We need an enclosed packing list automation cell for the packing jobs we run inside clients' warehouses. People there stick a cover film over every folded list by hand, and it comes out slow and crooked. The operator should only lay the list on its backing card and start the cycle. The cell takes a film from the roll, seals the list under it and puts the finished piece in a container, which must come out at the front without opening the guards. We'd build five a year for our own sites, and our field technicians will move and mend them.

The list on its card is 128 x 102 x 1 mm, and a finished piece weighs up to 0.1 kg. Films come on a 140 mm liner, one every 115 mm, in rolls up to 305 mm across on a 76 mm core. They need pressing down with 90 N. I want one piece every 10 seconds, loading included, with the list laid down between 900 and 1,200 mm above the floor. The bay is 1,350 mm wide, 1,300 deep and 1,750 high; with the guards shut, everything that sticks out has to fit in that. Keep it under 300 kg, so two people can push it into place on a warehouse floor that isn't flat. Clients give us a single-phase 230 V socket and air at 6 bar. Distances that keep hands safe should follow ISO 13855 and ISO 13857, and the stop button has to survive a 300 N thump.

Aim for 25,000 euros a cell, built and wired. Our own workshop can weld, turn, mill, route, saw and fold sheet, and has a couple of printers. Outside we have the usual laser cutters, platers, foundries, moulders, spring makers and automation dealers.

**Design reasoning**

**What the job comes to**

Three things happen to each list: it is loaded, a film is pressed on, and it is taken away. The film needs 90 N; at full line pressure a 20 mm cylinder gives 188 N, so the structure is sized for that. A 280 mm roll weighs about 7 kg, the largest about 8.4. The hardest limits are the 10 s cycle, the 1,300 mm depth and a hand that goes in on every cycle.

**A round table instead of a shuttle**

A single shuttle nest would press and unload in turn. The press head's trip is 2 × 450/500 + 2 × 98/300 = 2.5 s, and the unloader's is 2 × 45/200 + 2 × 100/100 = 2.5 s. One after the other they take 5 s; on an indexing dial both fit in one dwell.

The dial has four nests at 180 mm radius: load at the front, press at the rear, unload at the left. The acetal nests' outer corners lie at √(236² + 80²) = 249 mm, so a 500 mm disc just covers them. Each pocket is 132 × 106 mm, 2 mm clear of the list all round. The pocket floor is 1,062 mm above the floor.

**Turning it, and stopping it**

An air indexing table would be simpler, but it is built to stop at its stations; this one must halt anywhere and keep its place. I use a 100 W servo with brake and absolute encoder, through a 10:1 gearbox and an 18:72 tooth belt. It gives 0.32 × 10 × 4 × 0.9 = 11.5 N m. Disc and nests have about 0.25 kg m², so stopping from 180°/s in 45 ms takes 0.25 × 3.14/0.045 = 17.5 N m. The driver's limit is 18 N m, which leaves almost nothing for the motor's own inertia. That has to be added, and the dial slowed if need be.

Gearbox play of 10 arcmin becomes 2.5 at the dial, 0.13 mm at the nests. Pressing with 188 N at 180 mm tips the steel spindle with 34 N m. Its two 6005 bearings, 66 mm between centres, take 34/0.066 = 515 N each from this.

**The hand in the opening**

A sliding window would add two strokes to every cycle. A light curtain adds none, so the front has an open window 390 mm wide between its mullions, with a polycarbonate hood behind it. Curtain, door or stop button halts every driven axis.

For a 0.12 s stop, ISO 13855 asks 2,000 × 0.12 = 240 mm. The press pad is 400 mm behind the beams. The dial's rim is only 20 mm behind them. Moving everything back by 220 mm would make the cell about 1,360 mm deep, too much for the bay. I limit the drive to 18/0.25 = 72 N at the rim, but that doesn't make the short distance safe. The curtain alone must come forward by 220 mm, with closed panels back to the frame; as the button box already stands out, the cell grows only to about 1,210 mm. The touch button stands where the right-hand panel has to run, and must move further right. The longer reach to the pocket has to be tried.

**Getting a film off its liner**

The liner runs from the roll over a sprung dancer to a sharp peel edge, where the film goes straight on and the liner turns back. A 126 × 100 mm acetal pad with 30 suction holes takes the film. Four air jets help it across a 0.8 mm gap, adjustable from 0 to 1.6.

A stepper turns the 40 mm feed roller; 0.9 N m gives 0.9/0.02 = 45 N of pull, against up to 13 N in the web. A fork sensor corrects each film's position, so the motor needs no encoder. A felt brake of 0.28 N m holds the web at 2 N on a full roll and 7 N at the core. The roll hangs on a 15 mm steel axle: with the largest roll, the outer bearing's 62 N, 130 mm from the shoulder, gives 62 × 130/331 = 24 MPa.

**Carrying and pressing**

The head has only two stations, 450 mm apart. A motor-driven axis would need a driver and tuning; a rodless air cylinder with a shock absorber at each end does the same for less, and the cost aim decides it. One ball rail guides the carriage. The cylinder drives through a floating block, so the two guides don't fight.

At 3 bar the cylinder pushes with 94 N; to reach 500 mm/s in 50 mm, about 3 kg needs 3 × 0.5²/0.1 = 7.5 N plus friction. The place cylinder has the same bore; I count on 90 of its 94 N after friction. It lifts with 79 N against 9 N of pad and manifold. The right gantry column stands directly behind the press station.

**Taking the piece away**

An air rotary table swings a suction cup from the left nest to a chute. The cup holds 24 N against a 1 N piece; its cylinder lifts with 30 N. The piece slides down into a bin that pulls out at the front. With the cup up, its nearest metal passes 134 mm from the slot at the ramp's foot and its soft lip 112. Between ramp and deck alone the slot would be 18 mm wide, where ISO 13857 asks 120. So the chute's front wall stands 7 mm over the deck's opening and leaves √(11² + 3²) = 11.4 mm, where 100 is enough. A piece comes down only about 3 mm behind this wall; whether it always drops in and slides through has to be tested.

**Frame, panes and what five a year allows**

A welded frame would need a jig, machined pads and brackets for every pane. Aluminium profile, 90 mm for the legs and 45 mm elsewhere, is sawn and drilled; its slots hold the 8 mm polycarbonate panes and the nuts for what is screwed on. A sawn end can cut a hand, so the free ends of the stub rail, shelf front and shelf arm get end caps. At five cells a year nothing earns a mould or press tool. Thick plates are milled or routed from 6061, shafts turned from steel, and most brackets laser cut and bent with plain folds. Motors, cylinders, valves, curtain, cabinets, hinges and castors are bought.

Levelling castors carry 250 kg each. If one leg hangs free, 300 kg may rest on two opposite castors, 150 kg each. The stop button's bracket is 3 mm steel, 110 mm wide: a 300 N thump gives 13,700 N mm/165 mm³ = 83 MPa at the bend.

**Cables and hoses**

Mains, controller and safety relay sit in a cabinet under the deck; the motor drivers have a smaller box at the front left. One tray joins them, and a second takes the signal cables forward. The head's three tubes and two switch leads hang in one 14 mm loom, clamped at both ends. I estimate its tightest bend at 56 mm radius, four diameters. It passes two loose tubes on the head at only about 2 mm, so these must be tied back.

**Building and mending it**

Legs, lower rails, cabinets and band panels go up first. Dial, feeder, unloader and gantry are built on the 10 mm deck at the bench, then lowered on to the legs. The guard follows as one frame, then hood, valves, roof, doors and controls. Both side doors open 180°. A 305 mm roll passes only the fully opened left door. The nip roller latches open for threading, and the belt cover comes off after two screws and the servo's plugs.

**Check against the brief**

- Bay: met. About 1,190 wide over handle and air unit, 1,140 deep over button box and castor (1,210 with the curtain forward), 1,557 high over the hose elbow, in 1,350 × 1,300 × 1,750.
- Mass under 300 kg: estimated at 210 to 250 kg, to be weighed.
- Uneven floor: the castors level the cell, but their range, and two people's push on 33 mm wheels, have to be checked; larger wheels may be needed.
- Loading height: met, 1,062 mm in 900 to 1,200.
- List, film pitch and roll: met; the pocket leaves 2 mm all round, 330° of the feed roller gives 115 mm, and the roll discs are 310 mm.
- 0.1 kg piece: met, 24 N of suction.
- 10 s cycle: to be tested. Motions add up to 2.5 + 0.5 + 0.45 = 3.5 s, leaving 6.5 s for ramps, valves and loading.
- 90 N on the film: to be tested. The cylinder gives 94 N and the pad's weight 9 N, less friction.
- ISO 13855: missed at the dial's rim, 20 mm. The cup is 255 mm behind the beams over its nest, but near the chute its lip is only 86 mm behind them, a miss too, though it pushes with only 0.53/0.169 = 3 N; the moved curtain makes this 306. Stopping times and the rim's 72 N are to be measured.
- ISO 13857: met at the chute only with the cup up. Its 11.4 mm slot asks for 100 mm, and the cup's soft lip keeps 112; lowered there by 50 mm it keeps √(36² + 56²) = 67, so an interlock must bar that stroke.
- 300 N on the stop button: met by the bracket, 83 MPa where even soft DC01 sheet is good for 140; the bought button box is to be tested.
- Container out at the front: met, through the front panel.
- 230 V and 6 bar: met; supplies of 350 + 120 W on a 6 A breaker, 1,380 W, and cylinders at 3 bar.
- 25,000 euros: not costed; parts and hours have to be added up. Sawn profile, air axes, bought cabinets and no tooling serve it.

One more weak spot remains: the carried list passes only 12 mm under the hood's skirt, less what the bellows draw up under vacuum. That draw has to be looked up, and the skirt cut higher if it touches.

The model that follows doesn't show these changes yet:

- Curtain and touch button: hold up release until they are moved and the stop is timed.
- Cup interlock and tube ties: needed before release too.

design.py (build123d, millimetres) builds the pieces and their assembly, and ends with product, the parts list, where each made piece names the folder of its shop programs. Its other words: bodies: what moves as one, the first standing still; joins: how the copies of a body hold; joints: a tree, each at 0 in the pose drawn; stops: copies that meet at the end of a range; couples: gears, screws, belts and cables; springs: their two ends; cables: drawn only; order: each copy with the way it comes from, and how far; show: about six seconds of the product at work; bends: pressed aside as the other moves; yearly: how many are made in a year; spec: the ratings, loads, sizes and flows of such a product; turn: leaves its place by turning; drives: what moves each axis; tools: tool points with their payload. Part 1 of 6:

FILE: design.py
"""Packing-list cell: a guarded four-nest dial, with a film feeder and a peel-and-place head."""

import functools
import math
from contextlib import contextmanager

from build123d import *


RIGHT, BACK, UP = Vector(1, 0, 0), Vector(0, 1, 0), Vector(0, 0, 1)
LEFT, FRONT, DOWN = -RIGHT, -BACK, -UP
STANDING = (Align.CENTER, Align.CENTER, Align.MIN)
HANGING = (Align.CENTER, Align.CENTER, Align.MAX)
SIDES = (-1, 1)
CORNERS = [(-1, -1), (1, -1), (1, 1), (-1, 1)]


def polar(centre, radius, degrees):
    return centre[0] + radius * math.cos(math.radians(degrees)), centre[1] + radius * math.sin(math.radians(degrees))


# ---------------------------------------------------------------- screws
PITCH = {3: 0.5, 4: 0.7, 5: 0.8, 6: 1, 8: 1.25, 10: 1.5, 12: 1.75}  # ISO coarse threads
TAP_DRILL = {3: 2.5, 4: 3.3, 5: 4.2, 6: 5, 8: 6.8, 10: 8.5, 12: 10.2}
CLEAR = {3: 3.4, 4: 4.5, 5: 5.5, 6: 6.6, 8: 9}  # ISO 273 medium
SOCKET_HEAD = {3: 5.5, 4: 7, 5: 8.5, 6: 10, 8: 13, 10: 16}  # ISO 4762
HEXAGON_HEAD = {10: (16, 6.4)}  # ISO 4017
BUTTON_HEAD = {3: 5.7, 4: 7.6, 5: 9.5, 6: 10.5, 8: 14}  # ISO 7380
HEX_KEY = {3: 2.5, 4: 3, 5: 4, 6: 5, 8: 6, 10: 8}
SUNK_HEAD = 2.24  # ISO 10642: head diameter over thread diameter
WASHER, NEST_WASHER, LARGE_WASHER = (12, 6.4, 1.6), (10, 5.3, 1), (18, 6.4, 1.6)  # ISO 7089 M6 and M5, ISO 7093 M6
TOOTHED_WASHER, EARTH_LUG = {4: (8, 4.3, 1), 6: (11, 6.4, 1), 8: (15, 8.4, 1)}, {4: (9, 4.3, 1), 6: (12, 6.4, 1)}  # DIN 6798 A and DIN 46234, as plain rings
PRESS, GLUE_GAP = 0.01, 0.03  # interference of the seats for ball bearings (M7 in a housing, k6 on a turning shaft); play of a seat for retaining compound
EDGE = 0.5  # lead-in chamfer on turned pieces
BALL_BEARINGS = {6001: (12, 28, 8, 17.1), 6002: (15, 32, 9, 20.4), 6005: (25, 47, 12, 32)}  # bore, outside, width, inner ring

# ---------------------------------------------------------------- T-slot profile, 45 mm module, slot 8
GRID = 45
HALF = GRID / 2
LEG = 2 * GRID
SLOT_W, SLOT_LIP, SLOT_DEEP = 8.2, 4.5, 14
SLOT_ROOM, SLOT_SHOULDER, SLOT_FLOOR = 22, 9.6, 13.6
PROFILE_R, PROFILE_WALL, CORNER_VOID = 3, 2, 7.2
LEG_CORE_VOID, LEG_SIDE_VOID = 28, 18.6
END_THREAD, END_TAP, LEG_TAP = 8, 17.5, 18
KEY_HOLE = 7  # lets the hexagon key reach an end screw
HEAD_HOLE = 14
CAP_T, CAP_PEG = 4, 10
HAMMER_L, HAMMER_W, HAMMER_T, HAMMER_NECK = 19, 7.8, 5, 2.2

# ---------------------------------------------------------------- frame
WIDTH, DEPTH = 1080, 1020
CASTOR_H, CASTOR_D, CASTOR_LOW_D, CASTOR_TRAIL = 80, 78, 72, 22
CASTOR_STEM, CASTOR_STEM_L = 12, 15
CASTOR_PAD_Y, CASTOR_WHEEL_Y = CASTOR_TRAIL - 14, CASTOR_TRAIL + 20
CASTOR_SWIVEL = (-90, -90, -90, 45)
FOOT_T = 12
LEG_Z = CASTOR_H + FOOT_T
LEG_TOP = 995
RING_TOP = LEG_TOP + GRID
GUARD_H = 490
TOP = RING_TOP + GUARD_H
BOTTOM_Z, BAND_Z, RING_Z, BEARER_Z, TOP_Z = LEG_Z + HALF, 707.5, LEG_TOP + HALF, LEG_TOP - HALF, TOP - HALF  # rail axes
STUB_Z, STUB_L = 612.5, 355
SHELF_Z, SHELF_X = 577.5, 577
SHELF_Y = 422.5
BEARER_Y = (245.5, 560)
HANGER_Y = (812.5, 900)
ROOF_RAIL_Y, REAR_ROOF_RAIL_Y = 350, 700
LEG_SCREW_Z = 960
MULLION_X = (382.5, 817.5)
LONG_SPAN, SIDE_SPAN = WIDTH - 2 * LEG, DEPTH - 2 * LEG
TOP_SPAN, TOP_SIDE_SPAN = WIDTH - 2 * GRID, DEPTH - 2 * GRID

# ---------------------------------------------------------------- glazing
PANE_T, PANE_GRIP, ROUTER_R = 8, SLOT_DEEP - 1, 4  # a pane has room to grow at its sides and top
PANE_Y = HALF + PANE_T / 2
BAND_LOW, BAND_H = BAND_Z + HALF, LEG_TOP - BAND_Z - HALF
BAY_H = GUARD_H - GRID
BAYS = [(GRID, MULLION_X[0] - HALF), (MULLION_X[0] + HALF, MULLION_X[1] - HALF), (MULLION_X[1] + HALF, WIDTH - GRID)]
ROOF_T, ROOF_GAP, ROOF_SCREW_INSET = 4, 1, 160
HOOD_TOP, HOOD_LOW, HOOD_SKIRT = 1322, 1045, 1120
HOOD_Y = (5, 190)
HOOD_SCREW_Z = (1110, 1290)
BEAM_SLOT_Y, BEAM_SLOT_TOP = (48, 78), 1310  # the light curtain looks through here
CURTAIN_W, CURTAIN_D, CURTAIN_FIELD, CURTAIN_BLIND, CURTAIN_TAB, CURTAIN_TAB_T = 28, 30, 270, 10, 20, 4
CURTAIN_L = CURTAIN_FIELD + 2 * CURTAIN_BLIND
CURTAIN_Z = RING_Z + (CURTAIN_L + CURTAIN_TAB) / 2  # the field starts below the sill, and ends 7 under the hood's roof
CURTAIN_LAMP_Z, CURTAIN_ALARM_Z, PILOT_LAMP = (1086, 1140, 1172, 1255), 1122, (5, 1)
FILM_X, FILM_Z = (92, 455), (280, STUB_Z + HALF)
CABLE_BUSH, POST_BUSH = (14, 6, 1.5), (4, 17)  # flange, bore and flange thickness; bore and length
CABLE_HOLE, CABLE_NOTCH = 10, (32, 14)

# ---------------------------------------------------------------- doors
DOOR_Y, DOOR_Z = (50, 970), (1047, 1478)
DOOR_STILE_L = DOOR_Z[1] - DOOR_Z[0] - 2 * CAP_T
DOOR_RAIL_L = DOOR_Y[1] - DOOR_Y[0] - 2 * GRID
HINGE_Y = (DOOR_Y[1] + DEPTH - GRID) / 2
HINGE_Z = (1116, 1410)
HINGE_H, HINGE_LEAF, HINGE_T, HINGE_PIN, HINGE_PLAY = 44, 38, 8, 6, 0.3
HINGE_HOLE = DEPTH - HALF - HINGE_Y
HANDLE_Z, HANDLE_L, HANDLE_PITCH, HANDLE_H, HANDLE_W, HANDLE_BAR, HANDLE_SEAT = 1208, 152, 132, 50, 22, 17, 8
LATCH_Z, LATCH_PLATE, LATCH_PITCH, LATCH_D, LATCH_REACH = 1307, (30, 42, 5), 30, 18, 78
LATCH_SPAN = DOOR_Y[0] + HALF - HALF
SIGN_SIZE, SIGN_AT, SHEET_T = (125, 90), (182, 1151), 0.5

# ---------------------------------------------------------------- operator's side
SCREEN_AT = (sum(BAYS[0]) / 2, 1301)
SCREEN_BEZEL, SCREEN_GLASS, SCREEN_BODY, SCREEN_CUT = (204, 150, 6), (156, 96, 1), (190, 136, 42), (192, 138)
SCREEN_CLAMP, SCREEN_CLAMP_PITCH = (16, 14, 2), 96  # overlap, width and thickness
SCREEN_LAMP_X, SCREEN_LAMP_Y = (-62, -52, -42), 62
POUCH_SIZE, CARD_SIZE, POUCH_AT, CARD_AT = (190, 143), (146, 106), (209, 1145), (216, 1148)
EYE_SIZE, EYE_AT = (58, 26, 22), (205, 1406)
TIE_MOUNT, TIE_MOUNT_X, TIE_MOUNT_Z = (25, 25, 4), (66, 177), 1468
BOX_X, BOX_TILT, BOX_SIZE, BOX_BASE_H, BOX_LID_H, BOX_WALL, BOX_SCREW_PITCH = 199, 25, (126, 86), 30, 30, 2.5, 90
STOP_X, RESET_X, BUTTON_D, BUTTON_HOLE = -8, 30, 30, 22.5  # IEC 60947 22 mm operators
STOP_COLLAR, STOP_HEAD, RESET_COLLAR, RESET_HEAD = 16, (32, 24), 10, (24, 3)
LAMP_AT, LAMP, BOX_GLAND = (-30, 14), (14, 5), (22, 16)
LID_SCREW_PITCH, LID_WELL, BOX_RECESS = (106, 66), (7, 3), (82, 14, 3)
BRACKET_T, BRACKET_R = 3, 4
BOX_BRACKET_W, BOX_BRACKET_FLANGE, BOX_BRACKET_SHELF, BOX_BRACKET_Z, BOX_BRACKET_PITCH = 110, 36, 70, 1031, 56
BOX_SEAT, BOX_BOSS = 40, 12  # from the bend to the middle of the box; height of its screw bosses
TOUCH_X, TOUCH_Z, TOUCH_Y, TOUCH_THREAD = MULLION_X[1], 1002, -38, 30
TOUCH_BRACKET_W, TOUCH_BRACKET_SHELF, TOUCH_BRACKET_FLANGE, TOUCH_BRACKET_PITCH = 80, 68, 34, 50
TOUCH_HOOD, TOUCH_HOOD_R, TOUCH_BODY = (70, 54, 94), 27, (56, 42, 36)
TOUCH_WALL, TOUCH_LAMP_Z = 3, 70
BIN_X, BIN_W, BIN_WALL, BIN_RIM, BIN_RIM_T = 225, 200, 3, 4, 5
BIN_Z, BIN_H, BIN_BACK = 812, 176, BEARER_Y[0] - HALF
BIN_NOSE = [(5, 0), (-42, 40), (-52, 100), (-8, BIN_H)]  # floor, crease, lip and top of the hopper front
BIN_FOOT, BIN_LABEL = (22, 20, 14), (84, 36, 1.5)
RUNNER_L, RUNNER_W, RUNNER_H, RUNNER_Y, RUNNER_PITCH, RUNNER_HOLE = 165, 22, 18, 135, 120, 14

# ---------------------------------------------------------------- deck and dial
DECK_T, DECK_GAP = 10, 1
DECK_TOP = LEG_TOP + DECK_T
DECK_SCREW_X = (340, 900)
CHUTE_W, CHUTE_Y, CHUTE_H, CHUTE_EAR = 180, (99, 230), 95, 31  # inside its walls
CHUTE_OVER = 7  # the front wall stands so far over the deck's opening, and narrows the slot
CHUTE_SLOT, RAMP_L, RAMP_ANGLE, RAMP_Z = 11, 150, 40, DECK_TOP - 3  # ISO 13857: a slot of up to 12, and 100 from there to what moves
CHUTE_SCREW_Y = (76, 214)
DROP_SIZE = (CHUTE_W + 2, 110)
DROP_AT = (BIN_X, CHUTE_Y[0] - CHUTE_OVER + DROP_SIZE[1] / 2)
GROMMET_HOLE, GROMMET_BORE, GROMMET_FLANGE = 30, 24, 38
GROMMETS = {"left": (365, 110), "right": (860, 110), "feeder": (460, 690), "gantry": (740, 655)}
DIAL_AT, DIAL_D, DIAL_T, DIAL_Z = (600, 330), 500, 10, 1030
NESTS, NEST_R, NEST_SIZE, NEST_POCKET = 4, 180, (160, 112, 24), (132, 106, 2)
NEST_GROOVES, NEST_GROOVE = 5, (8, 5, 24)  # width, depth, pitch
FINGER_NOTCH = (24, 30, 16)  # width, reach and depth
NEST_THREAD, NEST_SINK, NEST_SCREW_X, NEST_DOWEL_Y = 5, 12, 73, 30
SLIP, PLACE_NEST, PICK_NEST = (128, 102, 1), 1, 2  # a folded list on a self-adhesive backing card; the film seals it in
DOWEL_D, DOWEL_L, DOWEL_TIGHT, DOWEL_FREE = 4, 16, 3.98, 4.05  # ISO 2338, and its two holes
SPINDLE = [(25, 105), (31, 15), (70, 12), (29.9, 8)]  # diameter and length of each step
DIAL_BORE = 30
SPINDLE_Z = DIAL_Z - sum(length for _, length in SPINDLE[:3])
SPINDLE_PCD, KEY, KEY_Z = 52, (8, 7, 20), 14  # DIN 6885 A
KEY_DEEP = {5: 3, 8: 4}  # depth in the shaft, by the key's width
SPINDLE_HOUSING, SPINDLE_HOUSING_BORE = [(62, 60), (100, 10), (61.9, 8)], [(47 - PRESS, 12), (42, 54), (47 - PRESS, 12)]
SPINDLE_HOUSING_Z, SPINDLE_HOUSING_PCD = LEG_TOP - 70, 82
SPACER_SLEEVE = (31, 25.2, SPINDLE_HOUSING_BORE[1][1])  # carries the end screw's force from one inner ring to the other
END_WASHER = (32, 4)
HOME_R, HOME_THREAD, HOME_L, HOME_GAP = 120, 12, 50, 2

# ---------------------------------------------------------------- motors and belts
NEMA_SIDE, NEMA_PITCH, NEMA_PILOT, NEMA_FLANGE, NEMA_SHAFT, NEMA_SHAFT_L = 56.4, 47.14, 38.1, 5, 8, 21  # NEMA 23
FEED_MOTOR_L, FLAT = 76, 0.5
SERVO_SIDE, SERVO_L, SERVO_PLUG, GEARBOX_L, GEARBOX_FLANGE = 60, 90, (18, 6, 12), 55, 16  # flat servo with brake and encoder on a size 60 planetary gearbox
GEARBOX_PILOT, GEARBOX_PCD, GEARBOX_COLLAR, GEARBOX_SHAFT, GEARBOX_KEY = (40, 3), 52, (17, 4), (14, 27), (5, 5, 20)
GEARBOX_WASHER, GEARBOX_TAP = (20, 5.3, 2), 12.5
MOTOR_PLATE, GEARBOX_PLATE, STANDOFF_PITCH, TENSION_SLOT = (84, 92, 8), (92, 92, 10), (64, 76), 12
DIAL_SPACER, FEED_SPACER, SPACER_AF, SPACER_STUD = 100, 60, 10, 8
BELT_PITCH, BELT_LINE, BELT_BACK, BELT_TOOTH = 5, 0.57, 1.74, 1.9  # HTD 5M
PULLEY_HUB, PULLEY_FLANGE = 8, 1.5
DIAL_TEETH, DIAL_BELT_W, DIAL_CENTRES = (72, 18), 15, 182.4  # a 600 mm belt
WEB_TEETH, WEB_BELT_W, WEB_CENTRES, WEB_BELT_ANGLE = 20, 9, 355, 166  # an 825 mm belt
TENSIONER_OUT, TENSIONER_SLOT = 52, (6, 40)  # the belt's idler stands so far off the line of centres; its slot goes further out, and back
DIAL_MOTOR_AT = (DIAL_AT[0] + DIAL_CENTRES, DIAL_AT[1])
DIAL_MOTOR_Z = LEG_TOP - DIAL_SPACER - GEARBOX_PLATE[2]
COUPLING, COUPLING_SCREW = (25, 30), 4
COVER, COVER_T, COVER_X, COVER_PITCH, COVER_SPACER = (340, 128), 1.5, 686, 312, 120  # the tray round the dial's belt
COVER_Z = LEG_TOP - COVER_SPACER - COVER_T
COVER_WALL, COVER_FRONT = LEG_TOP - 3 - COVER_Z, LEG_TOP - GRID - 2 - COVER_Z  # up to the deck, and up to the front bearer
COVER_WINDOW, COVER_WINDOW_AT = (72, 70), (DIAL_MOTOR_AT[0] - COVER_X, -3)  # passes the motor and its sockets; the gearbox's square flange fills it

# ---------------------------------------------------------------- gantry and head
COLUMN_X, GANTRY_Y, BEAM_X, BEAM_Z = (312.5, DIAL_AT[0]), 622.5, (50, 710), 1437.5  # the right column stands behind the press station
BEAM_FACE, COLUMN_L = GANTRY_Y - HALF, BEAM_Z - HALF - DECK_TOP
ANGLE_LEG, ANGLE_T, ANGLE_L, ANGLE_HOLES = 60, 8, 40, (24, 46)
WEB_X = 150
PAD_Y = DIAL_AT[1] + NEST_R
TRANSFER, PLACE = DIAL_AT[0] - WEB_X, 100  # strokes
PRESS_STROKE = PLACE - 2  # the pad meets the slip before the piston meets its cap
RODLESS_STROKE = TRANSFER + 10  # the absorbers set both stations, clear of the cylinder's own ends
STATION_X, MID_X = (WEB_X, WEB_X + TRANSFER), WEB_X + TRANSFER / 2
RAIL_L, RAIL_W, RAIL_H, RAIL_PITCH, RAIL_HOLES, RAIL_SINK = 540, 15, 15, 60, 9, 5.3  # size 15 ball rail
BLOCK_H, BLOCK_W, BLOCK_L, BLOCK_STEEL, BLOCK_GAP, BLOCK_PITCH = 28, 34, 61.4, 39.4, 4.3, 26  # its block
RODLESS_SIDE, RODLESS_L, RODLESS_SEAT, YOKE_SIZE, YOKE_PITCH = 30, RODLESS_STROKE + 190, 6, (100, 26, 8), 26
RODLESS_Z, RODLESS_SCREW_X = BEAM_Z + HALF + RODLESS_SIDE / 2, RODLESS_L / 2 - 24
ABSORBER_BLOCK, ABSORBER_THREAD, ABSORBER_L, ABSORBER_REACH, ABSORBER_PITCH = (36, 90, 20), 10, 58, 8, 20
PAD_SIZE, PLENUM, PAD_HOLES, PAD_HOLE_PITCH, PAD_HOLE_D, PAD_SCREWS = (126, 100, 8), (96, 76, 3), (6, 5), 15, 1.5, (108, 84)
PAD_Z = DIAL_Z + DIAL_T + NEST_SIZE[2] - NEST_POCKET[2] + SLIP[2] + PRESS_STROKE
MANIFOLD, VACUUM_PORT = (120, 96, 18), (30, -30)
MANIFOLD_TOP = PAD_Z + PAD_SIZE[2] + MANIFOLD[2]
VACUUM_AT = (WEB_X + VACUUM_PORT[0], PAD_Y + VACUUM_PORT[1])
GUIDE_D, GUIDE_L, GUIDE_STUD, GUIDE_STUD_L, GUIDE_PITCH, BALL_BUSH = 8, 150, 6, 10, 54, (15, 24)  # LM8UU
GUIDE_TAP, TOMMY_HOLE, TOMMY_INSET = 12, 3, 5
NOSE_THREAD, NOSE_L, ROD_THREAD, ROD_OUT, ROD_IN = 22, 20, 8, 44, 10  # ISO 6432, 20 bore
BARREL_D, BARREL_CAP_D, BARREL_CAP, BARREL_L = 21.3, 27, 16, PLACE + 60
G18, G18_PITCH, G18_L, G18_CORE = 9.73, 0.907, 6, 8.8  # G1/8 ports
CARRIAGE_W, CARRIAGE_T, LINK_T, LINK_W, LINK_PITCH = 80, 15, 6, 60, 44
DRIVE_BLOCK, DRIVE_BLOCK_R, DRIVE_PLAY, DRIVE_FLOAT = (40, 16, 12), 4, 0.1, 2  # the yoke drives along the stroke only, and floats across it and upright
CARRIAGE_Y = BEAM_FACE - BLOCK_H - CARRIAGE_T
HEAD_T, HEAD_NOSE, HEAD_SCREW_X = 24, 20, (-30, -10, 10, 30)
HEAD_TOP = MANIFOLD_TOP - ROD_IN + ROD_OUT
PLACE_REED_Z = (HEAD_TOP + 30, HEAD_TOP + 30 + PLACE)
YOKE_TOP = BEAM_Z + HALF + RODLESS_SIDE + YOKE_SIZE[2]
CARRIAGE_Z = (HEAD_TOP - HEAD_T, YOKE_TOP + DRIVE_FLOAT)
LOOM_D, LOOM_THREAD, LOOM_STUD, LOOM_GLAND, LOOM_NUT = 14, 25, 12, (29, 30), (32, 6)  # M25 gland and lock nut: across flats and height
LOOM_BRACKET_W, LOOM_X, LOOM_Z, LOOM_SEAT = 40, 480, 1400, 25  # the loom's fixed end: well in front of the carriage's, and beyond the swing arm's tip
LOOM_PORT_INSET = 12  # its cores leave the valve terminal's underside at the front right corner
HEAD_LOOM_X, HEAD_LOOM_Z, HEAD_LOOM_SEAT, HEAD_LOOM_SCREWS = WEB_X + 30, 1390, 85, (10, 28)  # its end on the carriage
PAD_TUBE_ARCH = (20, 110)  # way and reach of the vacuum tube's arch, which pays out the place stroke

# ---------------------------------------------------------------- film feeder; places on its plate are (y, z)
WEB_W, WEB_T = 140, 0.2
WEB_EDGES = (WEB_X - WEB_W / 2, WEB_X + WEB_W / 2)
PLATE_X, PLATE_T = 245, 12
PLATE_BACK = PLATE_X + PLATE_T
TOWER_TOP = 1245  # the plate's front carries the unloader
PLATE_OUTLINE = [(280, DECK_TOP), (890, DECK_TOP), (890, 1305), (825, 1305), (640, 1205), (578, 1172), (556, 1150), (425, 1150), (385, TOWER_TOP), (280, TOWER_TOP)]
PLATE_BRACKET_Y = (400, 830)
UNWIND, ROLL_D, CORE_D = (810, 1235), 280, 76
DISC_D, DISC_T, DISC_PCD = 310, 4, 88  # for a 305 mm roll
STEM_X, STEM, STEM_FLAT, STEM_THREAD = 48, (8, 37), 1, 22
UNWIND_AXLE = [STEM, (15, 140), (20, 4), (28, 4.2), (20, 11.8), (15.95, 11)]
HUB_X, HUB, HUB_BORE, HUB_NOSE = 58, [(75.8, 166), (100, 8)], [(44, 28), (32 - PRESS, 13), (25, 117), (32 - PRESS, 16)], (4, 6)
BLADE_W, BLADE_T, BLADE_R, BLADE_FOOT, BLADE_SLOPE, BLADE_FREE = 20, 0.8, 4, 16, 8, 7  # two bowed blades press on the core with 40 N each: it slips at 0.9 N m
BLADE_X, BLADE_FLOOR, BLADE_POCKET, BLADE_TAP = 100, 30, (112, 22), 8
BAND_D, BAND_GROOVE, BAND_X, BAND_PIN_R, BAND_ANCHOR_ANGLE, BAND_PIN_L = 3, (4, 2), HUB_X + HUB[0][1] + HUB[1][1] / 2, 72, 45, 30  # cord brake on the hub's flange
DISC_COLLAR = (100, 18)
FELT, FELT_X, PRESSURE_DISC = (43, 28, 3), 86, (42, 3)
PRESSURE_X = FELT_X - FELT[2] - PRESSURE_DISC[1]
BRAKE_SPRING = dict(wire=1.5, outer=13, active_coils=5, free_length=24, fitted_length=16, ends="closed")  # 53 N: a drag of 0.28 N m, 2 N in the web on a full roll and 7 N at the core
DRAG_SPRING = dict(wire=1.4, outer=13, active_coils=5, free_length=24, fitted_length=16, ends="closed")  # 40 N: the rewind slips at 0.2 N m
DANCER_R, DANCER_TAIL, DANCER_ANGLE, DANCER_SWING = 200, 60, 130, 30
DANCER_T, DANCER_BOSS, DANCER_TIP, DANCER_BUSH = 10, 20, 10, (20, 23, 11.5, 30, 1.5)
BUSH_OVERSIZE = 0.04  # a wrapped bush is larger than its H7 seat
DANCER_X = PLATE_X - DANCER_BUSH[2] - 0.15
DANCER_ROLLER, DANCER_AXLE = (20, 156), (10, 157)
PIN_D, PIN_THREAD, PIN_TAP, SLEEVE = 10, (6, 9), 12, (14, 10)
SPRING_X, ANCHOR_GAP, ANCHOR_ANGLE = 265, 90, 235
DANCER_AT = polar(UNWIND, DANCER_R, DANCER_ANGLE)
TAIL_AT = polar(UNWIND, DANCER_TAIL, DANCER_ANGLE + 180)
ANCHOR_AT = polar(TAIL_AT, ANCHOR_GAP, ANCHOR_ANGLE)
BAND_ANCHOR_AT, BAND_PIN_AT = (polar(UNWIND, BAND_PIN_R, angle) for angle in (BAND_ANCHOR_ANGLE, DANCER_ANGLE))
DANCER_SPRING = dict(wire=1.6, outer=12, active_coils=30, free_length=73, fitted_length=ANCHOR_GAP - PIN_D, ends="hooks")  # 2 to 13 N in the web
SPRING_ENDS = [(SPRING_X, *polar(TAIL_AT, s, ANCHOR_ANGLE)) for s in (PIN_D / 2, ANCHOR_GAP - PIN_D / 2)]
PEEL_GAP, PEEL_SLOPE = 0.8, 10  # the slots set the gap from 0 to 1.6
PEEL_TIP = (PAD_Y + PAD_SIZE[1] / 2 + PEEL_GAP, PAD_Z - 1)
PEEL_PLATE, PEEL_LAND, PEEL_BEVEL, PEEL_SCREW_PITCH = (44, 168, 2), 0.6, 20, 152
PEEL_BAR, PEEL_BAR_S, PEEL_BAR_PITCH = (22, 12, 179), 33, 11
FORK, FORK_S, FORK_PITCH = (12, 28, 70), 54, 18
BAR, COLLAR = (16, 179), (28, 8)  # idler bars and their collars
ASSIST_AT, ASSIST_D, ASSIST_WALL, ASSIST_X, ASSIST_JETS, ASSIST_PITCH, ASSIST_AIM = (574, 1138), 12, 3, (92, 275), 4, 28, 60  # the jets meet the pad at 30 degrees
FEED, FEED_X, FEED_ROLLER = (690, 1060), 77, [(40, 146), (16, 3), (12, 72)]
FEED_MOTOR_X = PLATE_BACK + FEED_SPACER + MOTOR_PLATE[2]
REWIND = polar(FEED, WEB_CENTRES, WEB_BELT_ANGLE)  # a full reel slides off above the door's sill
TENSIONER = polar(polar(FEED, WEB_CENTRES / 2, WEB_BELT_ANGLE), TENSIONER_OUT, WEB_BELT_ANGLE + 90)
TENSIONER_STUD = [(16, 4.9), (10, 22.2), (14, 2)]
REWIND_SHAFT = [STEM, (15, 135), (19, 6), (12, 58)]
MANDREL_X, MANDREL, MANDREL_BORE = 76, [(60, 144)], [(44, 10), (15.1, 134)]
CLASP_D, CLASP_R, CLASP_X, CLASP_FREE, CLASP_BITE, CLASP_GROOVE = 4, 12, (35, 216), 2, 0.2, (5, 2)  # the liner is wound over both legs, and comes loose when they are pulled out
REWIND_DISC_D, REWIND_PCD, LINER_D = 190, 44, 90  # one film roll winds up to 160 to 180
HOUSING_X, HOUSING, HOUSING_BORE, HOUSING_PCD = 226, [(35.95, 31), (56, 5)], [(28 - PRESS, 8), (24, 20), (28 - PRESS, 8)], 46
PULLEY_X = HOUSING_X + sum(length for _, length in HOUSING)
LINER_IDLER = (445, 1042)
NIP_D, NIP_AXLE, NIP_PIVOT = 30, 12, (742, 1025)
NIP_AT = (FEED[0] + (FEED_ROLLER[0][0] + NIP_D) / 2 + WEB_T, FEED[1])
NIP_YOKE_W, NIP_WEB, NIP_WEB_H, NIP_BOSS, NIP_SPRING_Y, NIP_GUIDE = 149, (20, 50), 52, 14, 35, (10, 60)
NIP_FOOT, NIP_FOOT_R, NIP_KNOB_AT = (74, 3), 6, (70, 25)  # the opened yoke stands on the deck with this corner
NIP_OPEN = math.degrees(math.atan2(NIP_FOOT[1], NIP_FOOT[0]) + math.asin((NIP_PIVOT[1] - DECK_TOP - NIP_FOOT_R) / math.hypot(*NIP_FOOT)))
PLUNGER_THREAD, PLUNGER_STUD, PLUNGER_HEX, PLUNGER_KNOB, PLUNGER_PIN, PLUNGER_TRAVEL = 8, 15, (10, 5), (18, 17), 4, 4  # index plunger M8 x 1
PLUNGER_OUT = 0.5  # its pin rides on the catch until the nip is open
CATCH_W, CATCH_H, CATCH_FOOT, CATCH_SCREWS, CATCH_HOLE = 26, 53, 30, (8, 22), 4.5
CATCH_X = WEB_X - NIP_YOKE_W / 2 + PLUNGER_STUD + PLUNGER_OUT
CATCH_Y, CATCH_Z = polar(NIP_PIVOT, math.hypot(*NIP_KNOB_AT), math.degrees(math.atan2(*NIP_KNOB_AT[::-1])) - NIP_OPEN)
NIP_SPRING = dict(wire=2, outer=16, active_coils=18, free_length=93, fitted_length=NIP_PIVOT[1] + NIP_WEB_H - BRACKET_T - DECK_TOP, ends="closed")  # 80 N at the nip


def on_slope(along, above=0):
    """A place measured from the peel edge, along the peel plate and square to it."""
    return polar(polar(PEEL_TIP, along, PEEL_SLOPE), above, PEEL_SLOPE + 90)


IDLER = on_slope(82, BAR[0] / 2 + WEB_T + 0.15)

# ---------------------------------------------------------------- unloader: lifts the finished piece from the left nest, and swings it over the chute
PICK_AT = polar(DIAL_AT, NEST_R, 180)
SWING_AT, SWING = (PLATE_X + PLATE_T / 2, DIAL_AT[1]), 100
SWING_BODY, SWING_TABLE, SWING_SPIGOT, SWING_PITCH, SWING_SEAT, SWING_PCD = (50, 92, 34), (45, 13), (20, 20), 60, 28, 32  # rotary table, size 10
SWING_PORT_X, SWING_PORT_Z = (-12, 0, 12), TOWER_TOP + SWING_BODY[2] / 2
ARM_R, ARM_W, ARM_T, ARM_TIP, ARM_GROMMET_R = PICK_AT[0] - SWING_AT[0], 48, DECK_T, 10, 100
ARM_Z = TOWER_TOP + SWING_BODY[2] + SWING_TABLE[1]
PICK, PICK_BODY, PICK_PLATE, PICK_PITCH, PICK_PORTS = 50, (17, 46, 107), (15, 44, 8), 38, (24, 92)  # twin-rod cylinder, 10 bore
PICK_BORE, PICK_ROD, PICK_ROD_PITCH, PICK_PISTON, PICK_CAP = 10, 6, 20, 30, 9
HOLDER, HOLDER_PITCH, HOLDER_PORT_Z, HOLDER_TAP, HOLDER_WAYS = (24, 44, 29), 32, 15, 8.5, (15, 10)
CUP_D, CUP_H, CUP_NECK, CUP_FOLD, CUP_WALL, CUP_POST, CUP_HEX, CUP_STUD, CUP_BORE = 30, 26, 6, 27.6, 2, 8, (14, 5), 7.5, 3.5  # bellows cup G1/8
PICK_LIFT = PICK - 5  # the lip meets the slip before the stroke ends, and the bellows take up the rest
CUP_Z = DIAL_Z + DIAL_T + NEST_SIZE[2] - NEST_POCKET[2] + SLIP[2] + PICK_LIFT
HOLDER_Z = CUP_Z + CUP_H + CUP_HEX[1]
ARM_LINES_R, ARM_BOW_Z = 5, 1390  # the arm's four lines lie round the grommet's middle, and bow out over the swing's axis
CUP_BOW_R, CUP_BOW_Z = 65, 1185  # the cup's tube bows again under the arm, for the pick stroke

# ---------------------------------------------------------------- cabinets and air
CABINET_X, CABINET_Y, CABINET_WALL = 412, 775, 1.5
CABINET = (600, 550, 195)
CABINET_TOP, CABINET_SIDE = BAND_Z - HALF, CABINET_X + CABINET[0] / 2
CABINET_Z = CABINET_TOP - CABINET[1] / 2
CABINET_DOOR_T, CABINET_RIM, CABINET_BOSS, CABINET_HANG = 18, 15, 12, 520
CABINET_DOOR, CABINET_LIP, GASKET = (594, 540), 12.5, (8, 6)  # the lip presses 2 into the door's foam
CABINET_PIN, CABINET_LUG, CABINET_KNUCKLE = 6, (12, 10), 22
CABINET_END_PLAY = (HINGE_PLAY, 3)  # the lower hinge carries the door and sets its height; the upper one floats between its lugs
MOUNTING_PLATE, MOUNTING_PITCH = (540, 490, 4), (500, 450)
PLATE_FACE = CABINET_Y + CABINET_BOSS + MOUNTING_PLATE[2]
DIN_L, DIN_W, DIN_LOW, DIN_H, DIN_T = 480, 35, 27, 7.5, 1  # EN 60715 top-hat rail
DIN_HOOK, DIN_BARB = 1.5, 0.6
DIN_Z, DIN_SCREW_PITCH = (540, 300), 456
DUCT, DUCT_Z, DUCT_PITCH, DUCT_SLOT, DUCT_WALL = (520, 40, 60), 420, 20, 8, 2
# Each unit on a DIN rail: rail, x, then width, height and depth
DIN_UNITS = {"Contactor": (0, 222, 45, 77, 86), "Safety relay": (0, 282, 45, 99, 114), "Controller": (0, 402, 130, 100, 75), "Terminal row": (0, 532, 120, 60, 70),
             "Breaker": (1, 602, 36, 82, 70), "Control supply": (1, 522, 40, 125, 113), "Second contactor": (1, 432, 45, 77, 86)}
BOARD, BOARD_PITCH, BOARD_AT, BOARD_SPACER = (100, 64, 1.6), (90, 54), (312, 216), 10
BOARD_TERMINALS = (-30, -10, 10, 30)  # supply, controller, field, safety relay
TERMINAL_PITCH, FUSE_Y, FUSE_PEG = 5.08, 1, 2.7
EARTH_AT, DOOR_EARTH_AT, DRIVE_EARTH_AT, DOOR_BOSS = (650, 220), (640, 470), (190, 560), 8
DOOR_EARTH_SAG = 120  # the door's earth wire hangs in a loop, which lets the door open fully
GLAND_THREAD, GLAND_BORE, GLAND_PLATE = 16, 8.4, 4
GLAND_Y, GLAND_X = sum(HANGER_Y) / 2, {"drive mains": 222, "dump": 282, "steps": 362, "screen": 402, "valves": 442, "field": 478, "safety": 505, "earth": 582}
INLET_Z, ISOLATOR_Z, WALL_UNIT_Y, WALL_UNIT_HOLE, WALL_UNIT_PITCH = 190, 620, 900, 40, 56
DRIVE_BOX, DRIVE_BOX_HANG, DRIVE_BOX_TIE = (250, 300, 150), 170, 140  # it is screwed to the stub rail and to the leg, and braces the two
DRIVE_BOX_X = LEG + DRIVE_BOX[0] / 2
DRIVE_BOX_Y, DRIVE_BOX_TOP = GRID + PANE_T, STUB_Z + HALF
DRIVE_BOX_Z = DRIVE_BOX_TOP - DRIVE_BOX[1] / 2
DRIVE_PLATE, DRIVE_PITCH, LID_PITCH = (210, 236, 4), (190, 216), (230, 280)
DRIVE_UNITS = {"Motor supply": (155, 32, 200, 115), "Dial driver": (227, 38, 118, 76), "Feed driver": (285, 34, 118, 76)}  # x, width, height, depth
DRIVE_GLAND_Y, DRIVE_GLAND_X = 165, {"mains": 155, "steps": 185, "dial": 213, "encoder": 241, "feed": 285}
UNIT_EAR = 8
HUB_BOX, HUB_BOX_Y, HUB_BOX_X = (170, 36, 18), 150, {"Safety distributor": 450, "Field distributor": 630}
HUB_PORTS, HUB_PORT_PITCH, HUB_PLUG_H = 6, 22, 22  # the last port is the trunk cable's
TRAY_X, TRAY_W, TRAY_H, TRAY_DROP, TRAY_PITCH = (220, 434), 160, 30, 32, 40  # one tray for power and one for signals
TRAY_Y, TRAY_Z = GRID + 2 * COVER_T, BAND_Z + HALF
TRAY_L, TRAY_RELIEF, TRAY_WINDOW, TRAY_WINDOW_Y, TRAY_TIE_Y = HANGER_Y[0] + HALF - TRAY_Y, 4, (144, 50), DRIVE_GLAND_Y + 10, (260, 460, 660)
TRAY_ARCH = 20  # from a gland to the nearest tie, a cable arches over the tray's cut edge
VALVE_SIZE, VALVE_X, VALVE_Z, VALVE_PITCH = (160, 60, 60), 380, 1495, 180
BULKHEAD_AT, BULKHEAD_THREAD, BULKHEAD_H = (240, ROOF_RAIL_Y + HALF + VALVE_SIZE[2] / 2), 20, 13
SERVICE_Y, SERVICE_PITCH, SERVICE_H = 280, 110, 100
DUMP_HOLE = (SERVICE_Y + 100, 900)
BOX_CABLE_HOLE, TOUCH_CABLE_HOLE = (104, 985), (TOUCH_X, 987)


# ================================================================ features used throughout
def at(origin, z=UP, x=None):
    """A place whose z axis points along z, and its x axis along x."""
    return Location(Plane(origin, x_dir=x or (BACK if abs(z.X) > 0.9 else RIGHT), z_dir=z))


def drill(d, depth):
    Cylinder(d / 2, depth, align=HANGING, mode=Mode.SUBTRACT)


def tap_blind(d, depth):
    """A thread, and the tap drill's hole under it."""
    drill(d, depth)
    drill(TAP_DRILL[d], depth + 2 * PITCH[d])


def countersink(d, depth):
    drill(CLEAR[d], depth)
    Cone(CLEAR[d] / 2, SUNK_HEAD * d / 2, (SUNK_HEAD * d - CLEAR[d]) / 2, align=HANGING, mode=Mode.SUBTRACT)


def stepped(steps, hollow=False):
    """Radius and height of each corner along a stepped shaft or bore; ends and leading shoulders are chamfered."""
    way, points, z = (1 if hollow else -1), [], 0
    for k, (d, length) in enumerate(steps):
        r = d / 2
        before, after = (k == 0 or way * (steps[k - 1][0] - d) > 3 * EDGE), (k == len(steps) - 1 or way * (steps[k + 1][0] - d) > 3 * EDGE)
        points += [(r + way * EDGE, z), (r, z + EDGE)] if before else [(r, z)]
        z += length
        points += [(r, z - EDGE), (r + way * EDGE, z)] if after else [(r, z)]
    return points


def tapered(steps, nose):
    """The corners of a stepped shaft with a long lead-in at its start."""
    return [(steps[0][0] / 2 - nose[0], 0), (steps[0][0] / 2, nose[1])] + stepped(steps)[2:]


def turn(steps, bore=None, nose=None):
    """Revolves a stepped shaft, with or without a stepped bore, about z."""
    outside = tapered(steps, nose) if nose else stepped(steps)
    inside = stepped(bore, hollow=True) if bore else [(0, 0), (0, outside[-1][1])]
    with BuildSketch(Plane.XZ) as half:
        Polygon(*outside, *inside[::-1], align=None)
    revolve(half.sketch, Axis.Z)


def ring_seat(d, start, length):
    """The part of a turning shaft on which the inner rings are pressed."""
    with Locations((0, 0, start)):
        Cylinder((d + PRESS) / 2, length, align=STANDING)


def length_of(steps):
    return sum(length for _, length in steps)


def make_ring(outside, inside, height):
    with BuildPart() as ring:
        Cylinder(outside / 2, height, align=STANDING)
        Hole(inside / 2)
    return ring.part


def make_sheet(width, height, thickness, corner=2):
    with BuildPart() as sheet:
        with BuildSketch():
            RectangleRounded(width, height, corner)
        extrude(amount=thickness)
    return sheet.part


# ================================================================ standard parts
def hex_socket(across, top, depth):
    with BuildSketch(Plane.XY.offset(top)) as socket:
        RegularPolygon(across / 2, 6, major_radius=False)
    extrude(socket.sketch, -depth, mode=Mode.SUBTRACT)


def make_socket_screw(d, length):
    with BuildPart() as screw:
        Cylinder(SOCKET_HEAD[d] / 2, d, align=STANDING)
        Cylinder(d / 2, length, align=HANGING)
        hex_socket(HEX_KEY[d], d, d / 2)
    return screw.part


def make_button_screw(d, length):
    rim, height = BUTTON_HEAD[d] / 2, 0.55 * d
    with BuildPart() as screw:
        with BuildSketch(Plane.XZ):
            Polygon((0, -length), (d / 2, -length), (d / 2, 0), (rim, 0), (rim, 0.15 * height), (0.8 * rim, 0.65 * height), (0.45 * d, height), (0, height), align=None)
        revolve(axis=Axis.Z)
        hex_socket(0.62 * d, height, 0.6 * height)
    return screw.part


def make_sunk_screw(d, length):
    with BuildPart() as screw:
        Cone(d / 2, SUNK_HEAD * d / 2, (SUNK_HEAD - 1) * d / 2, align=HANGING)
        Cylinder(d / 2, length, align=HANGING)
        hex_socket(0.62 * d, 0, 0.4 * d)
    return screw.part


def make_hexagon_screw(d, length):
    across, height = HEXAGON_HEAD[d]
    with BuildPart() as screw:
        with BuildSketch():
            RegularPolygon(across / 2, 6, major_radius=False)
        extrude(amount=height)
        Cylinder(d / 2, length, align=HANGING)
    return screw.part


def make_set_screw(d, length):
    with BuildPart() as screw:
        Cylinder(d / 2, length, align=HANGING)
        hex_socket(d / 2, 0, d / 2)
    return screw.part


def make_thumb_screw():
    with BuildPart() as screw:
        turn([(4, 16), (8, 6), (16, 3.5)])
    return screw.part


def make_nut(d, across, height):
    with BuildPart() as nut:
        with BuildSketch():
            RegularPolygon(across / 2, 6, major_radius=False)
            Circle(d / 2, mode=Mode.SUBTRACT)
        extrude(amount=height)
    return nut.part


def make_knurled_nut():
    """DIN 466 M8."""
    with BuildPart() as nut:
        turn([(16, 10.4), (32, 8)])
        Hole(STEM[0] / 2)
    return nut.part


def make_hammer_nut(d):
    """Drawn turned and tight; its shoulders bear under the slot's lips."""
    with BuildPart() as nut:
        Box(HAMMER_W, HAMMER_L, HAMMER_T, align=HANGING)
        chamfer(nut.edges().filter_by(Axis.X).group_by(Axis.Z)[0], HAMMER_T / 2)
        Cylinder(HAMMER_W / 2 - 0.05, HAMMER_NECK, align=STANDING)
        Hole(d / 2)
    return nut.part


def make_spacer(d, across, length):
    """A hexagon standoff: stud below z = 0, tapped at the top."""
    with BuildPart() as spacer:
        with BuildSketch():
            RegularPolygon(across / 2, 6, major_radius=False)
        extrude(amount=length)
        Cylinder(d / 2, SPACER_STUD, align=HANGING)
        with Locations((0, 0, length)):
            drill(d, 2.2 * d)
    return spacer.part


def make_dowel(d, length):
    with BuildPart() as dowel:
        turn([(d, length)])
    return dowel.part


def make_key(size):
    with BuildPart() as key:
        with BuildSketch():
            SlotOverall(size[2], size[0])
        extrude(amount=size[1])
    return key.part


def make_inner_ring(size):
    bore, _, width, shoulder = BALL_BEARINGS[size]
    return make_ring(shoulder, bore, width)


def make_outer_ring(size):
    """The outer ring with the seals, which lie a little below its faces."""
    _, outside, width, shoulder = BALL_BEARINGS[size]
    with BuildPart() as ring:
        Cylinder(outside / 2, width, align=STANDING)
        Hole(shoulder / 2 + 0.05)
        with Locations((0, 0, 0), (0, 0, width)):
            Cylinder(outside / 2 - 0.16 * (outside - shoulder), 0.6, mode=Mode.SUBTRACT)
    return ring.part


def make_spring(spring):
    return make_ring(spring["outer"], spring["outer"] - 2 * spring["wire"], spring["fitted_length"])


def make_gland():
    with BuildPart() as gland:
        with BuildSketch():
            RegularPolygon(10, 6, major_radius=False)
        extrude(amount=5)
        Cylinder(9.5, 22, align=STANDING)
        fillet(gland.edges().group_by(Axis.Z)[-1], 4)
        Cylinder(GLAND_THREAD / 2, 8, align=HANGING)
        Hole(GLAND_BORE / 2)
    return gland.part


def make_loom_gland():
    across, height = LOOM_GLAND
    with BuildPart() as gland:
        with BuildSketch():
            RegularPolygon(across / 2, 6, major_radius=False)
        extrude(amount=6)
        Cylinder(across / 2 - 0.5, height, align=STANDING)
        fillet(gland.edges().group_by(Axis.Z)[-1], 5)
        Cylinder(LOOM_THREAD / 2, LOOM_STUD, align=HANGING)
        Hole(LOOM_D / 2 + 0.5)
    return gland.part


def make_grommet():
    with BuildPart() as grommet:
        Cylinder(GROMMET_FLANGE / 2, 3, align=STANDING)
        Cylinder(GROMMET_HOLE / 2 + 0.2, DECK_T, align=HANGING)
        Hole(GROMMET_BORE / 2)
    return grommet.part


def make_cable_bush():
    flange, bore, flange_t = CABLE_BUSH
    with BuildPart() as bush:
        Cylinder(flange / 2, flange_t, align=STANDING)
        Cylinder(CABLE_HOLE / 2 + 0.2, PANE_T, align=HANGING)
        Hole(bore / 2)
    return bush.part


def make_push_in_fitting():
    with BuildPart() as fitting:
        with BuildSketch():
            RegularPolygon(6.5, 6, major_radius=False)
        extrude(amount=12)
        Cylinder(5.5, 16, align=STANDING)
        Cylinder(G18 / 2, G18_L, align=HANGING)
        Hole(2.1)
        with Locations((0, 0, 16)):
            drill(6.1, 12)
    return fitting.part


# ================================================================ T-slot profiles
def slot_outline(face, offset=0):
    """One T-slot that opens toward +y in the face at y = face."""
    half = [(SLOT_W / 2, face + 1), (SLOT_W / 2, face - SLOT_LIP), (SLOT_ROOM / 2, face - SLOT_LIP), (SLOT_ROOM / 2, face - SLOT_SHOULDER), (SLOT_FLOOR / 2, face - SLOT_DEEP)]
    return [(offset - x, y) for x, y in half] + [(offset + x, y) for x, y in half[::-1]]

@functools.cache
def section(cells):
    """The extrusion's section: one cell is 45 x 45, two are 90 x 90."""
    side = cells * GRID
    offsets = [(k - (cells - 1) / 2) * GRID for k in range(cells)]
    with BuildSketch() as outline:
        RectangleRounded(side, side, PROFILE_R)
        with PolarLocations(0, 4):
            for offset in offsets:
                Polygon(*slot_outline(side / 2, offset), align=None, mode=Mode.SUBTRACT)
            if cells == 2:
                neck, belly, inner = LEG_SIDE_VOID / 2, LEG_CORE_VOID / 2 - 2, LEG_CORE_VOID / 2 + PROFILE_WALL
                half = [(belly, inner), (belly, GRID - SLOT_DEEP), (neck, GRID - SLOT_SHOULDER), (neck, GRID - PROFILE_WALL)]
                Polygon(*half, *[(-x, y) for x, y in half[::-1]], align=None, mode=Mode.SUBTRACT)
        corner = side - 2 * PROFILE_WALL - CORNER_VOID
        with GridLocations(corner, corner, 2, 2):
            Rectangle(CORNER_VOID, CORNER_VOID, mode=Mode.SUBTRACT)
        with GridLocations(GRID, GRID, cells, cells):
            Circle(TAP_DRILL[END_THREAD] / 2, mode=Mode.SUBTRACT)
        if cells == 2:
            Rectangle(LEG_CORE_VOID, LEG_CORE_VOID, mode=Mode.SUBTRACT)
    return outline.sketch


def profile(length, tapped=(0, 1), across=(), upright=(), bolts=()):
    """A 45 x 45 length along z. tapped: its ends that take an end screw; across, upright: key holes along x and y; bolts: sunk bolt holes along y."""
    with BuildPart() as bar:
        extrude(section(1), length)
        for end in tapped:
            with Locations(at((0, 0, end * length), UP if end else DOWN)):
                drill(END_THREAD, END_TAP)
        for z in across:
            with Locations(at((HALF, 0, z), RIGHT)):
                drill(KEY_HOLE, GRID)
        for z in upright:
            with Locations(at((0, HALF, z), BACK)):
                drill(KEY_HOLE, GRID)
        for z in bolts:
            with Locations(at((0, HALF, z), BACK)):
                drill(CLEAR[END_THREAD], GRID)
                drill(HEAD_HOLE, SLOT_SHOULDER)
    return bar.part


def make_leg():
    """Its outer corner lies toward -x and -y."""
    length = LEG_TOP - LEG_Z
    key_holes = [(-HALF, z - LEG_Z) for z in (BOTTOM_Z, SHELF_Z, STUB_Z, BAND_Z)] + [(HALF, BEARER_Z - LEG_Z)]
    with BuildPart() as leg:
        extrude(section(2), length)
        with Locations(at((0, 0, 0), DOWN), at((0, 0, length))), GridLocations(GRID, GRID, 2, 2):
            drill(END_THREAD, LEG_TAP)
        for offset, z in key_holes:
            with Locations(at((GRID, offset, z), RIGHT), at((offset, GRID, z), BACK)):
                drill(KEY_HOLE, LEG)
    return leg.part


def make_long_rail():
    return profile(LONG_SPAN)


def make_side_rail():
    return profile(SIDE_SPAN)


def make_band_side_rail():
    return profile(SIDE_SPAN, across=[y - LEG for y in HANGER_Y])


def make_side_bearer():
    return profile(SIDE_SPAN, across=[y - LEG for y in BEARER_Y])


def make_cross_rail():
    return profile(TOP_SPAN)


def make_stub_rail():
    return profile(STUB_L, tapped=[0])


def make_shelf_front():
    return profile(WIDTH - LEG - SHELF_X, tapped=[1], across=[HALF])


def make_shelf_arm():
    return profile(SHELF_Y - HALF, tapped=[0], across=[SHELF_Y - GRID])


def make_shelf_back():
    return profile(WIDTH - 2 * GRID - SHELF_X)


def make_shelf_side():
    return profile(SIDE_SPAN, across=[SHELF_Y - LEG])


def make_ring_rail():
    ends = [HALF - CAP_T, WIDTH - HALF - CAP_T]
    return profile(WIDTH - 2 * CAP_T, tapped=[], across=ends, upright=ends + [x - CAP_T for x in MULLION_X])


def make_ring_side_rail():
    return profile(TOP_SIDE_SPAN, bolts=[HALF, TOP_SIDE_SPAN - HALF])


def make_guard_post():
    return profile(GUARD_H, tapped=[0], across=[LATCH_Z - RING_TOP, TOP_Z - RING_TOP], upright=[TOP_Z - RING_TOP])


def make_mullion():
    return profile(BAY_H)


def make_top_front_rail():
    return profile(TOP_SPAN, upright=[x - GRID for x in MULLION_X])


def make_top_side_rail():
    return profile(TOP_SIDE_SPAN, across=[ROOF_RAIL_Y - GRID, REAR_ROOF_RAIL_Y - GRID])


def make_door_stile():
    return profile(DOOR_STILE_L, tapped=[], upright=[HALF, DOOR_STILE_L - HALF])


def make_door_rail():
    return profile(DOOR_RAIL_L)


def make_column():
    return profile(COLUMN_L)


def make_beam():
    return profile(BEAM_X[1] - BEAM_X[0], tapped=[], upright=[x - BEAM_X[0] for x in COLUMN_X])


def make_end_cap():
    with BuildPart() as cap:
        with BuildSketch():
            RectangleRounded(GRID, GRID, PROFILE_R)
        extrude(amount=CAP_T)
        chamfer(cap.edges().group_by(Axis.Z)[-1], 1)
        Cylinder(TAP_DRILL[END_THREAD] / 2 + 0.02, CAP_PEG, align=HANGING)
    return cap.part


def make_angle_bracket():
    with BuildPart() as bracket:
        with BuildSketch():
            Polygon((0, 0), (ANGLE_LEG, 0), (ANGLE_LEG, ANGLE_T), (ANGLE_T, ANGLE_T), (ANGLE_T, ANGLE_LEG), (0, ANGLE_LEG), align=None)
        extrude(amount=ANGLE_L / 2, both=True)
        for s in ANGLE_HOLES:
            with Locations(at((s, ANGLE_T, 0), BACK), at((ANGLE_T, s, 0), RIGHT)):
                drill(CLEAR[6], ANGLE_T)
    return bracket.part


# ================================================================ feet
def make_foot_plate():
    """Its countersinks face the floor."""
    with BuildPart() as plate:
        with BuildSketch():
            RectangleRounded(LEG, LEG, PROFILE_R)
            Circle(CASTOR_STEM / 2, mode=Mode.SUBTRACT)
        extrude(amount=FOOT_T)
        with Locations((0, 0, FOOT_T)), GridLocations(GRID, GRID, 2, 2):
            countersink(END_THREAD, FOOT_T)
    return plate.part


def make_castor_body():
    with BuildPart() as body:
        with BuildSketch(Plane.XZ.offset(-CASTOR_TRAIL)) as half:
            Polygon((0, -CASTOR_H + 6), (CASTOR_LOW_D / 2, -CASTOR_H + 6), (CASTOR_D / 2 - 1, -CASTOR_H + 26), (CASTOR_D / 2, 0), (0, 0), align=None)
            fillet([v for v in half.vertices() if v.X > 0 and v.Y < 0], 8)
        revolve(axis=Axis((0, CASTOR_TRAIL, 0), UP))
        Cylinder(CASTOR_STEM / 2, CASTOR_STEM_L, align=STANDING)
        with Locations((0, CASTOR_PAD_Y, -24)):
            drill(49, 12)
            Box(CASTOR_D, 30, 12, align=HANGING, mode=Mode.SUBTRACT)  # windows for the thumb wheel
            drill(12, CASTOR_H)
        with Locations((0, CASTOR_PAD_Y, -CASTOR_H + 12)):
            drill(33, 12)
        with Locations(at((0, CASTOR_WHEEL_Y, -CASTOR_H + 18), RIGHT)):
            Cylinder(17, 21, mode=Mode.SUBTRACT)
    return body.part


def make_castor_dial():
    with BuildPart() as dial:
        Cylinder(24, 10, align=STANDING)
        Hole(6)
        with PolarLocations(25, 14):
            Hole(3)
    return dial.part


def make_castor_pad():
    with BuildPart() as pad:
        turn([(32, 11), (12, CASTOR_H - 35)])
    return pad.part


def make_castor_wheel():
    with BuildPart() as wheel:
        Cylinder(16.5, 21)
        fillet(wheel.edges().filter_by(GeomType.CIRCLE), 3)
    return wheel.part


# ================================================================ glazing
def pane(width, height, windows=(), holes=()):
    """A pane for an opening of this size, whose lower left corner is the origin; it stands on the lower slot's floor, and reaches into the others. windows: (x, y, width, height)."""
    with BuildPart() as sheet:
        with BuildSketch():
            with Locations((-PANE_GRIP, -SLOT_DEEP)):
                Rectangle(width + 2 * PANE_GRIP, height + SLOT_DEEP + PANE_GRIP, align=Align.MIN)
            for x, y, w, h in windows:
                with Locations((x, y)):
                    RectangleRounded(w, h, ROUTER_R, mode=Mode.SUBTRACT)
            for hole in holes:
                with Locations(hole):
                    Circle(CABLE_HOLE / 2, mode=Mode.SUBTRACT)
        extrude(amount=PANE_T)
    return sheet.part


def make_front_panel():
    notch = (BIN_X - LEG, BIN_Z - 2 - BAND_LOW + BAND_H / 2, BIN_W + 2 * BIN_RIM + 2, BAND_H)
    return pane(LONG_SPAN, BAND_H, [notch], [(x - LEG, z - BAND_LOW) for x, z in (BOX_CABLE_HOLE, TOUCH_CABLE_HOLE)])


def make_rear_panel():
    return pane(LONG_SPAN, BAND_H)


def make_left_panel():
    return pane(SIDE_SPAN, BAND_H)


def make_right_panel():
    return pane(SIDE_SPAN, BAND_H, holes=[(DUMP_HOLE[0] - LEG, DUMP_HOLE[1] - BAND_LOW)])


def make_screen_pane():
    cut_out = (SCREEN_AT[0] - BAYS[0][0], SCREEN_AT[1] - RING_TOP, *SCREEN_CUT)
    return pane(BAYS[0][1] - BAYS[0][0], BAY_H, [cut_out, (-PANE_GRIP, LATCH_Z - RING_TOP, 2 * CABLE_NOTCH[0], CABLE_NOTCH[1])])


def make_window_pane():
    return pane(BAYS[1][1] - BAYS[1][0], TOP - GRID - HOOD_TOP - SLOT_DEEP)


def make_right_pane():
    width = BAYS[2][1] - BAYS[2][0]
    return pane(width, BAY_H, [(width + PANE_GRIP, LATCH_Z - RING_TOP, 2 * CABLE_NOTCH[0], CABLE_NOTCH[1])])


def make_rear_pane():
    return pane(TOP_SPAN, BAY_H)


def make_door_pane():
    return pane(DOOR_RAIL_L, DOOR_STILE_L - 2 * GRID)


ROOF_SCREWS = [(x, y) for x in (ROOF_SCREW_INSET, WIDTH - ROOF_SCREW_INSET) for y in (HALF, ROOF_RAIL_Y, REAR_ROOF_RAIL_Y, DEPTH - HALF)]


def make_roof():
    with BuildPart() as roof:
        with BuildSketch():
            Rectangle(WIDTH, DEPTH, align=Align.MIN)
            with Locations((WIDTH / 2, DEPTH / 2)), GridLocations(WIDTH, DEPTH, 2, 2):
                RectangleRounded(2 * (GRID + ROOF_GAP), 2 * (GRID + ROOF_GAP), ROUTER_R, mode=Mode.SUBTRACT)
            with Locations(*ROOF_SCREWS):
                Circle(CLEAR[6] / 2, mode=Mode.SUBTRACT)
            with Locations(BULKHEAD_AT):
                Circle(BULKHEAD_THREAD / 2 + 0.25, mode=Mode.SUBTRACT)
        extrude(amount=ROOF_T)
    return roof.part


def make_hood_side():
    """Its origin is its top front corner."""
    with BuildPart() as side:
        with BuildSketch(Plane((-HOOD_Y[0], -HOOD_TOP, 0))) as outline:
            Polygon((HOOD_Y[0], HOOD_LOW), (BEAM_SLOT_Y[0], HOOD_LOW), (BEAM_SLOT_Y[0], BEAM_SLOT_TOP), (BEAM_SLOT_Y[1], BEAM_SLOT_TOP), (BEAM_SLOT_Y[1], HOOD_SKIRT),
                    (HOOD_Y[1], HOOD_SKIRT), (HOOD_Y[1], HOOD_TOP), (HOOD_Y[0], HOOD_TOP), align=None)
            fillet([v for v in outline.vertices() if abs(v.Y - BEAM_SLOT_TOP) < 1], 2 * ROUTER_R)
            with Locations(*[(HALF, z) for z in HOOD_SCREW_Z]):
                Circle(CLEAR[5] / 2, mode=Mode.SUBTRACT)
        extrude(amount=PANE_T)
    return side.part


HOOD_W = BAYS[1][1] - BAYS[1][0] - 2 * PANE_T


def make_hood_roof():
    with BuildPart() as roof:
        Box(HOOD_W, HOOD_Y[1] - HOOD_Y[0], PANE_T, align=Align.MIN)
    return roof.part


def make_hood_back():
    with BuildPart() as back:
        Box(HOOD_W, HOOD_TOP - PANE_T - HOOD_SKIRT, PANE_T, align=Align.MIN)
    return back.part


def make_lower_panel():
    with BuildPart() as panel:
        Box(FILM_X[1] - FILM_X[0], FILM_Z[1] - FILM_Z[0], PANE_T, align=Align.MIN)
        with Locations((DRIVE_BOX_X - FILM_X[0], STUB_Z - FILM_Z[0], 0)), GridLocations(DRIVE_BOX_HANG, 1, 2, 1):
            Hole(CLEAR[6] / 2)
    return panel.part
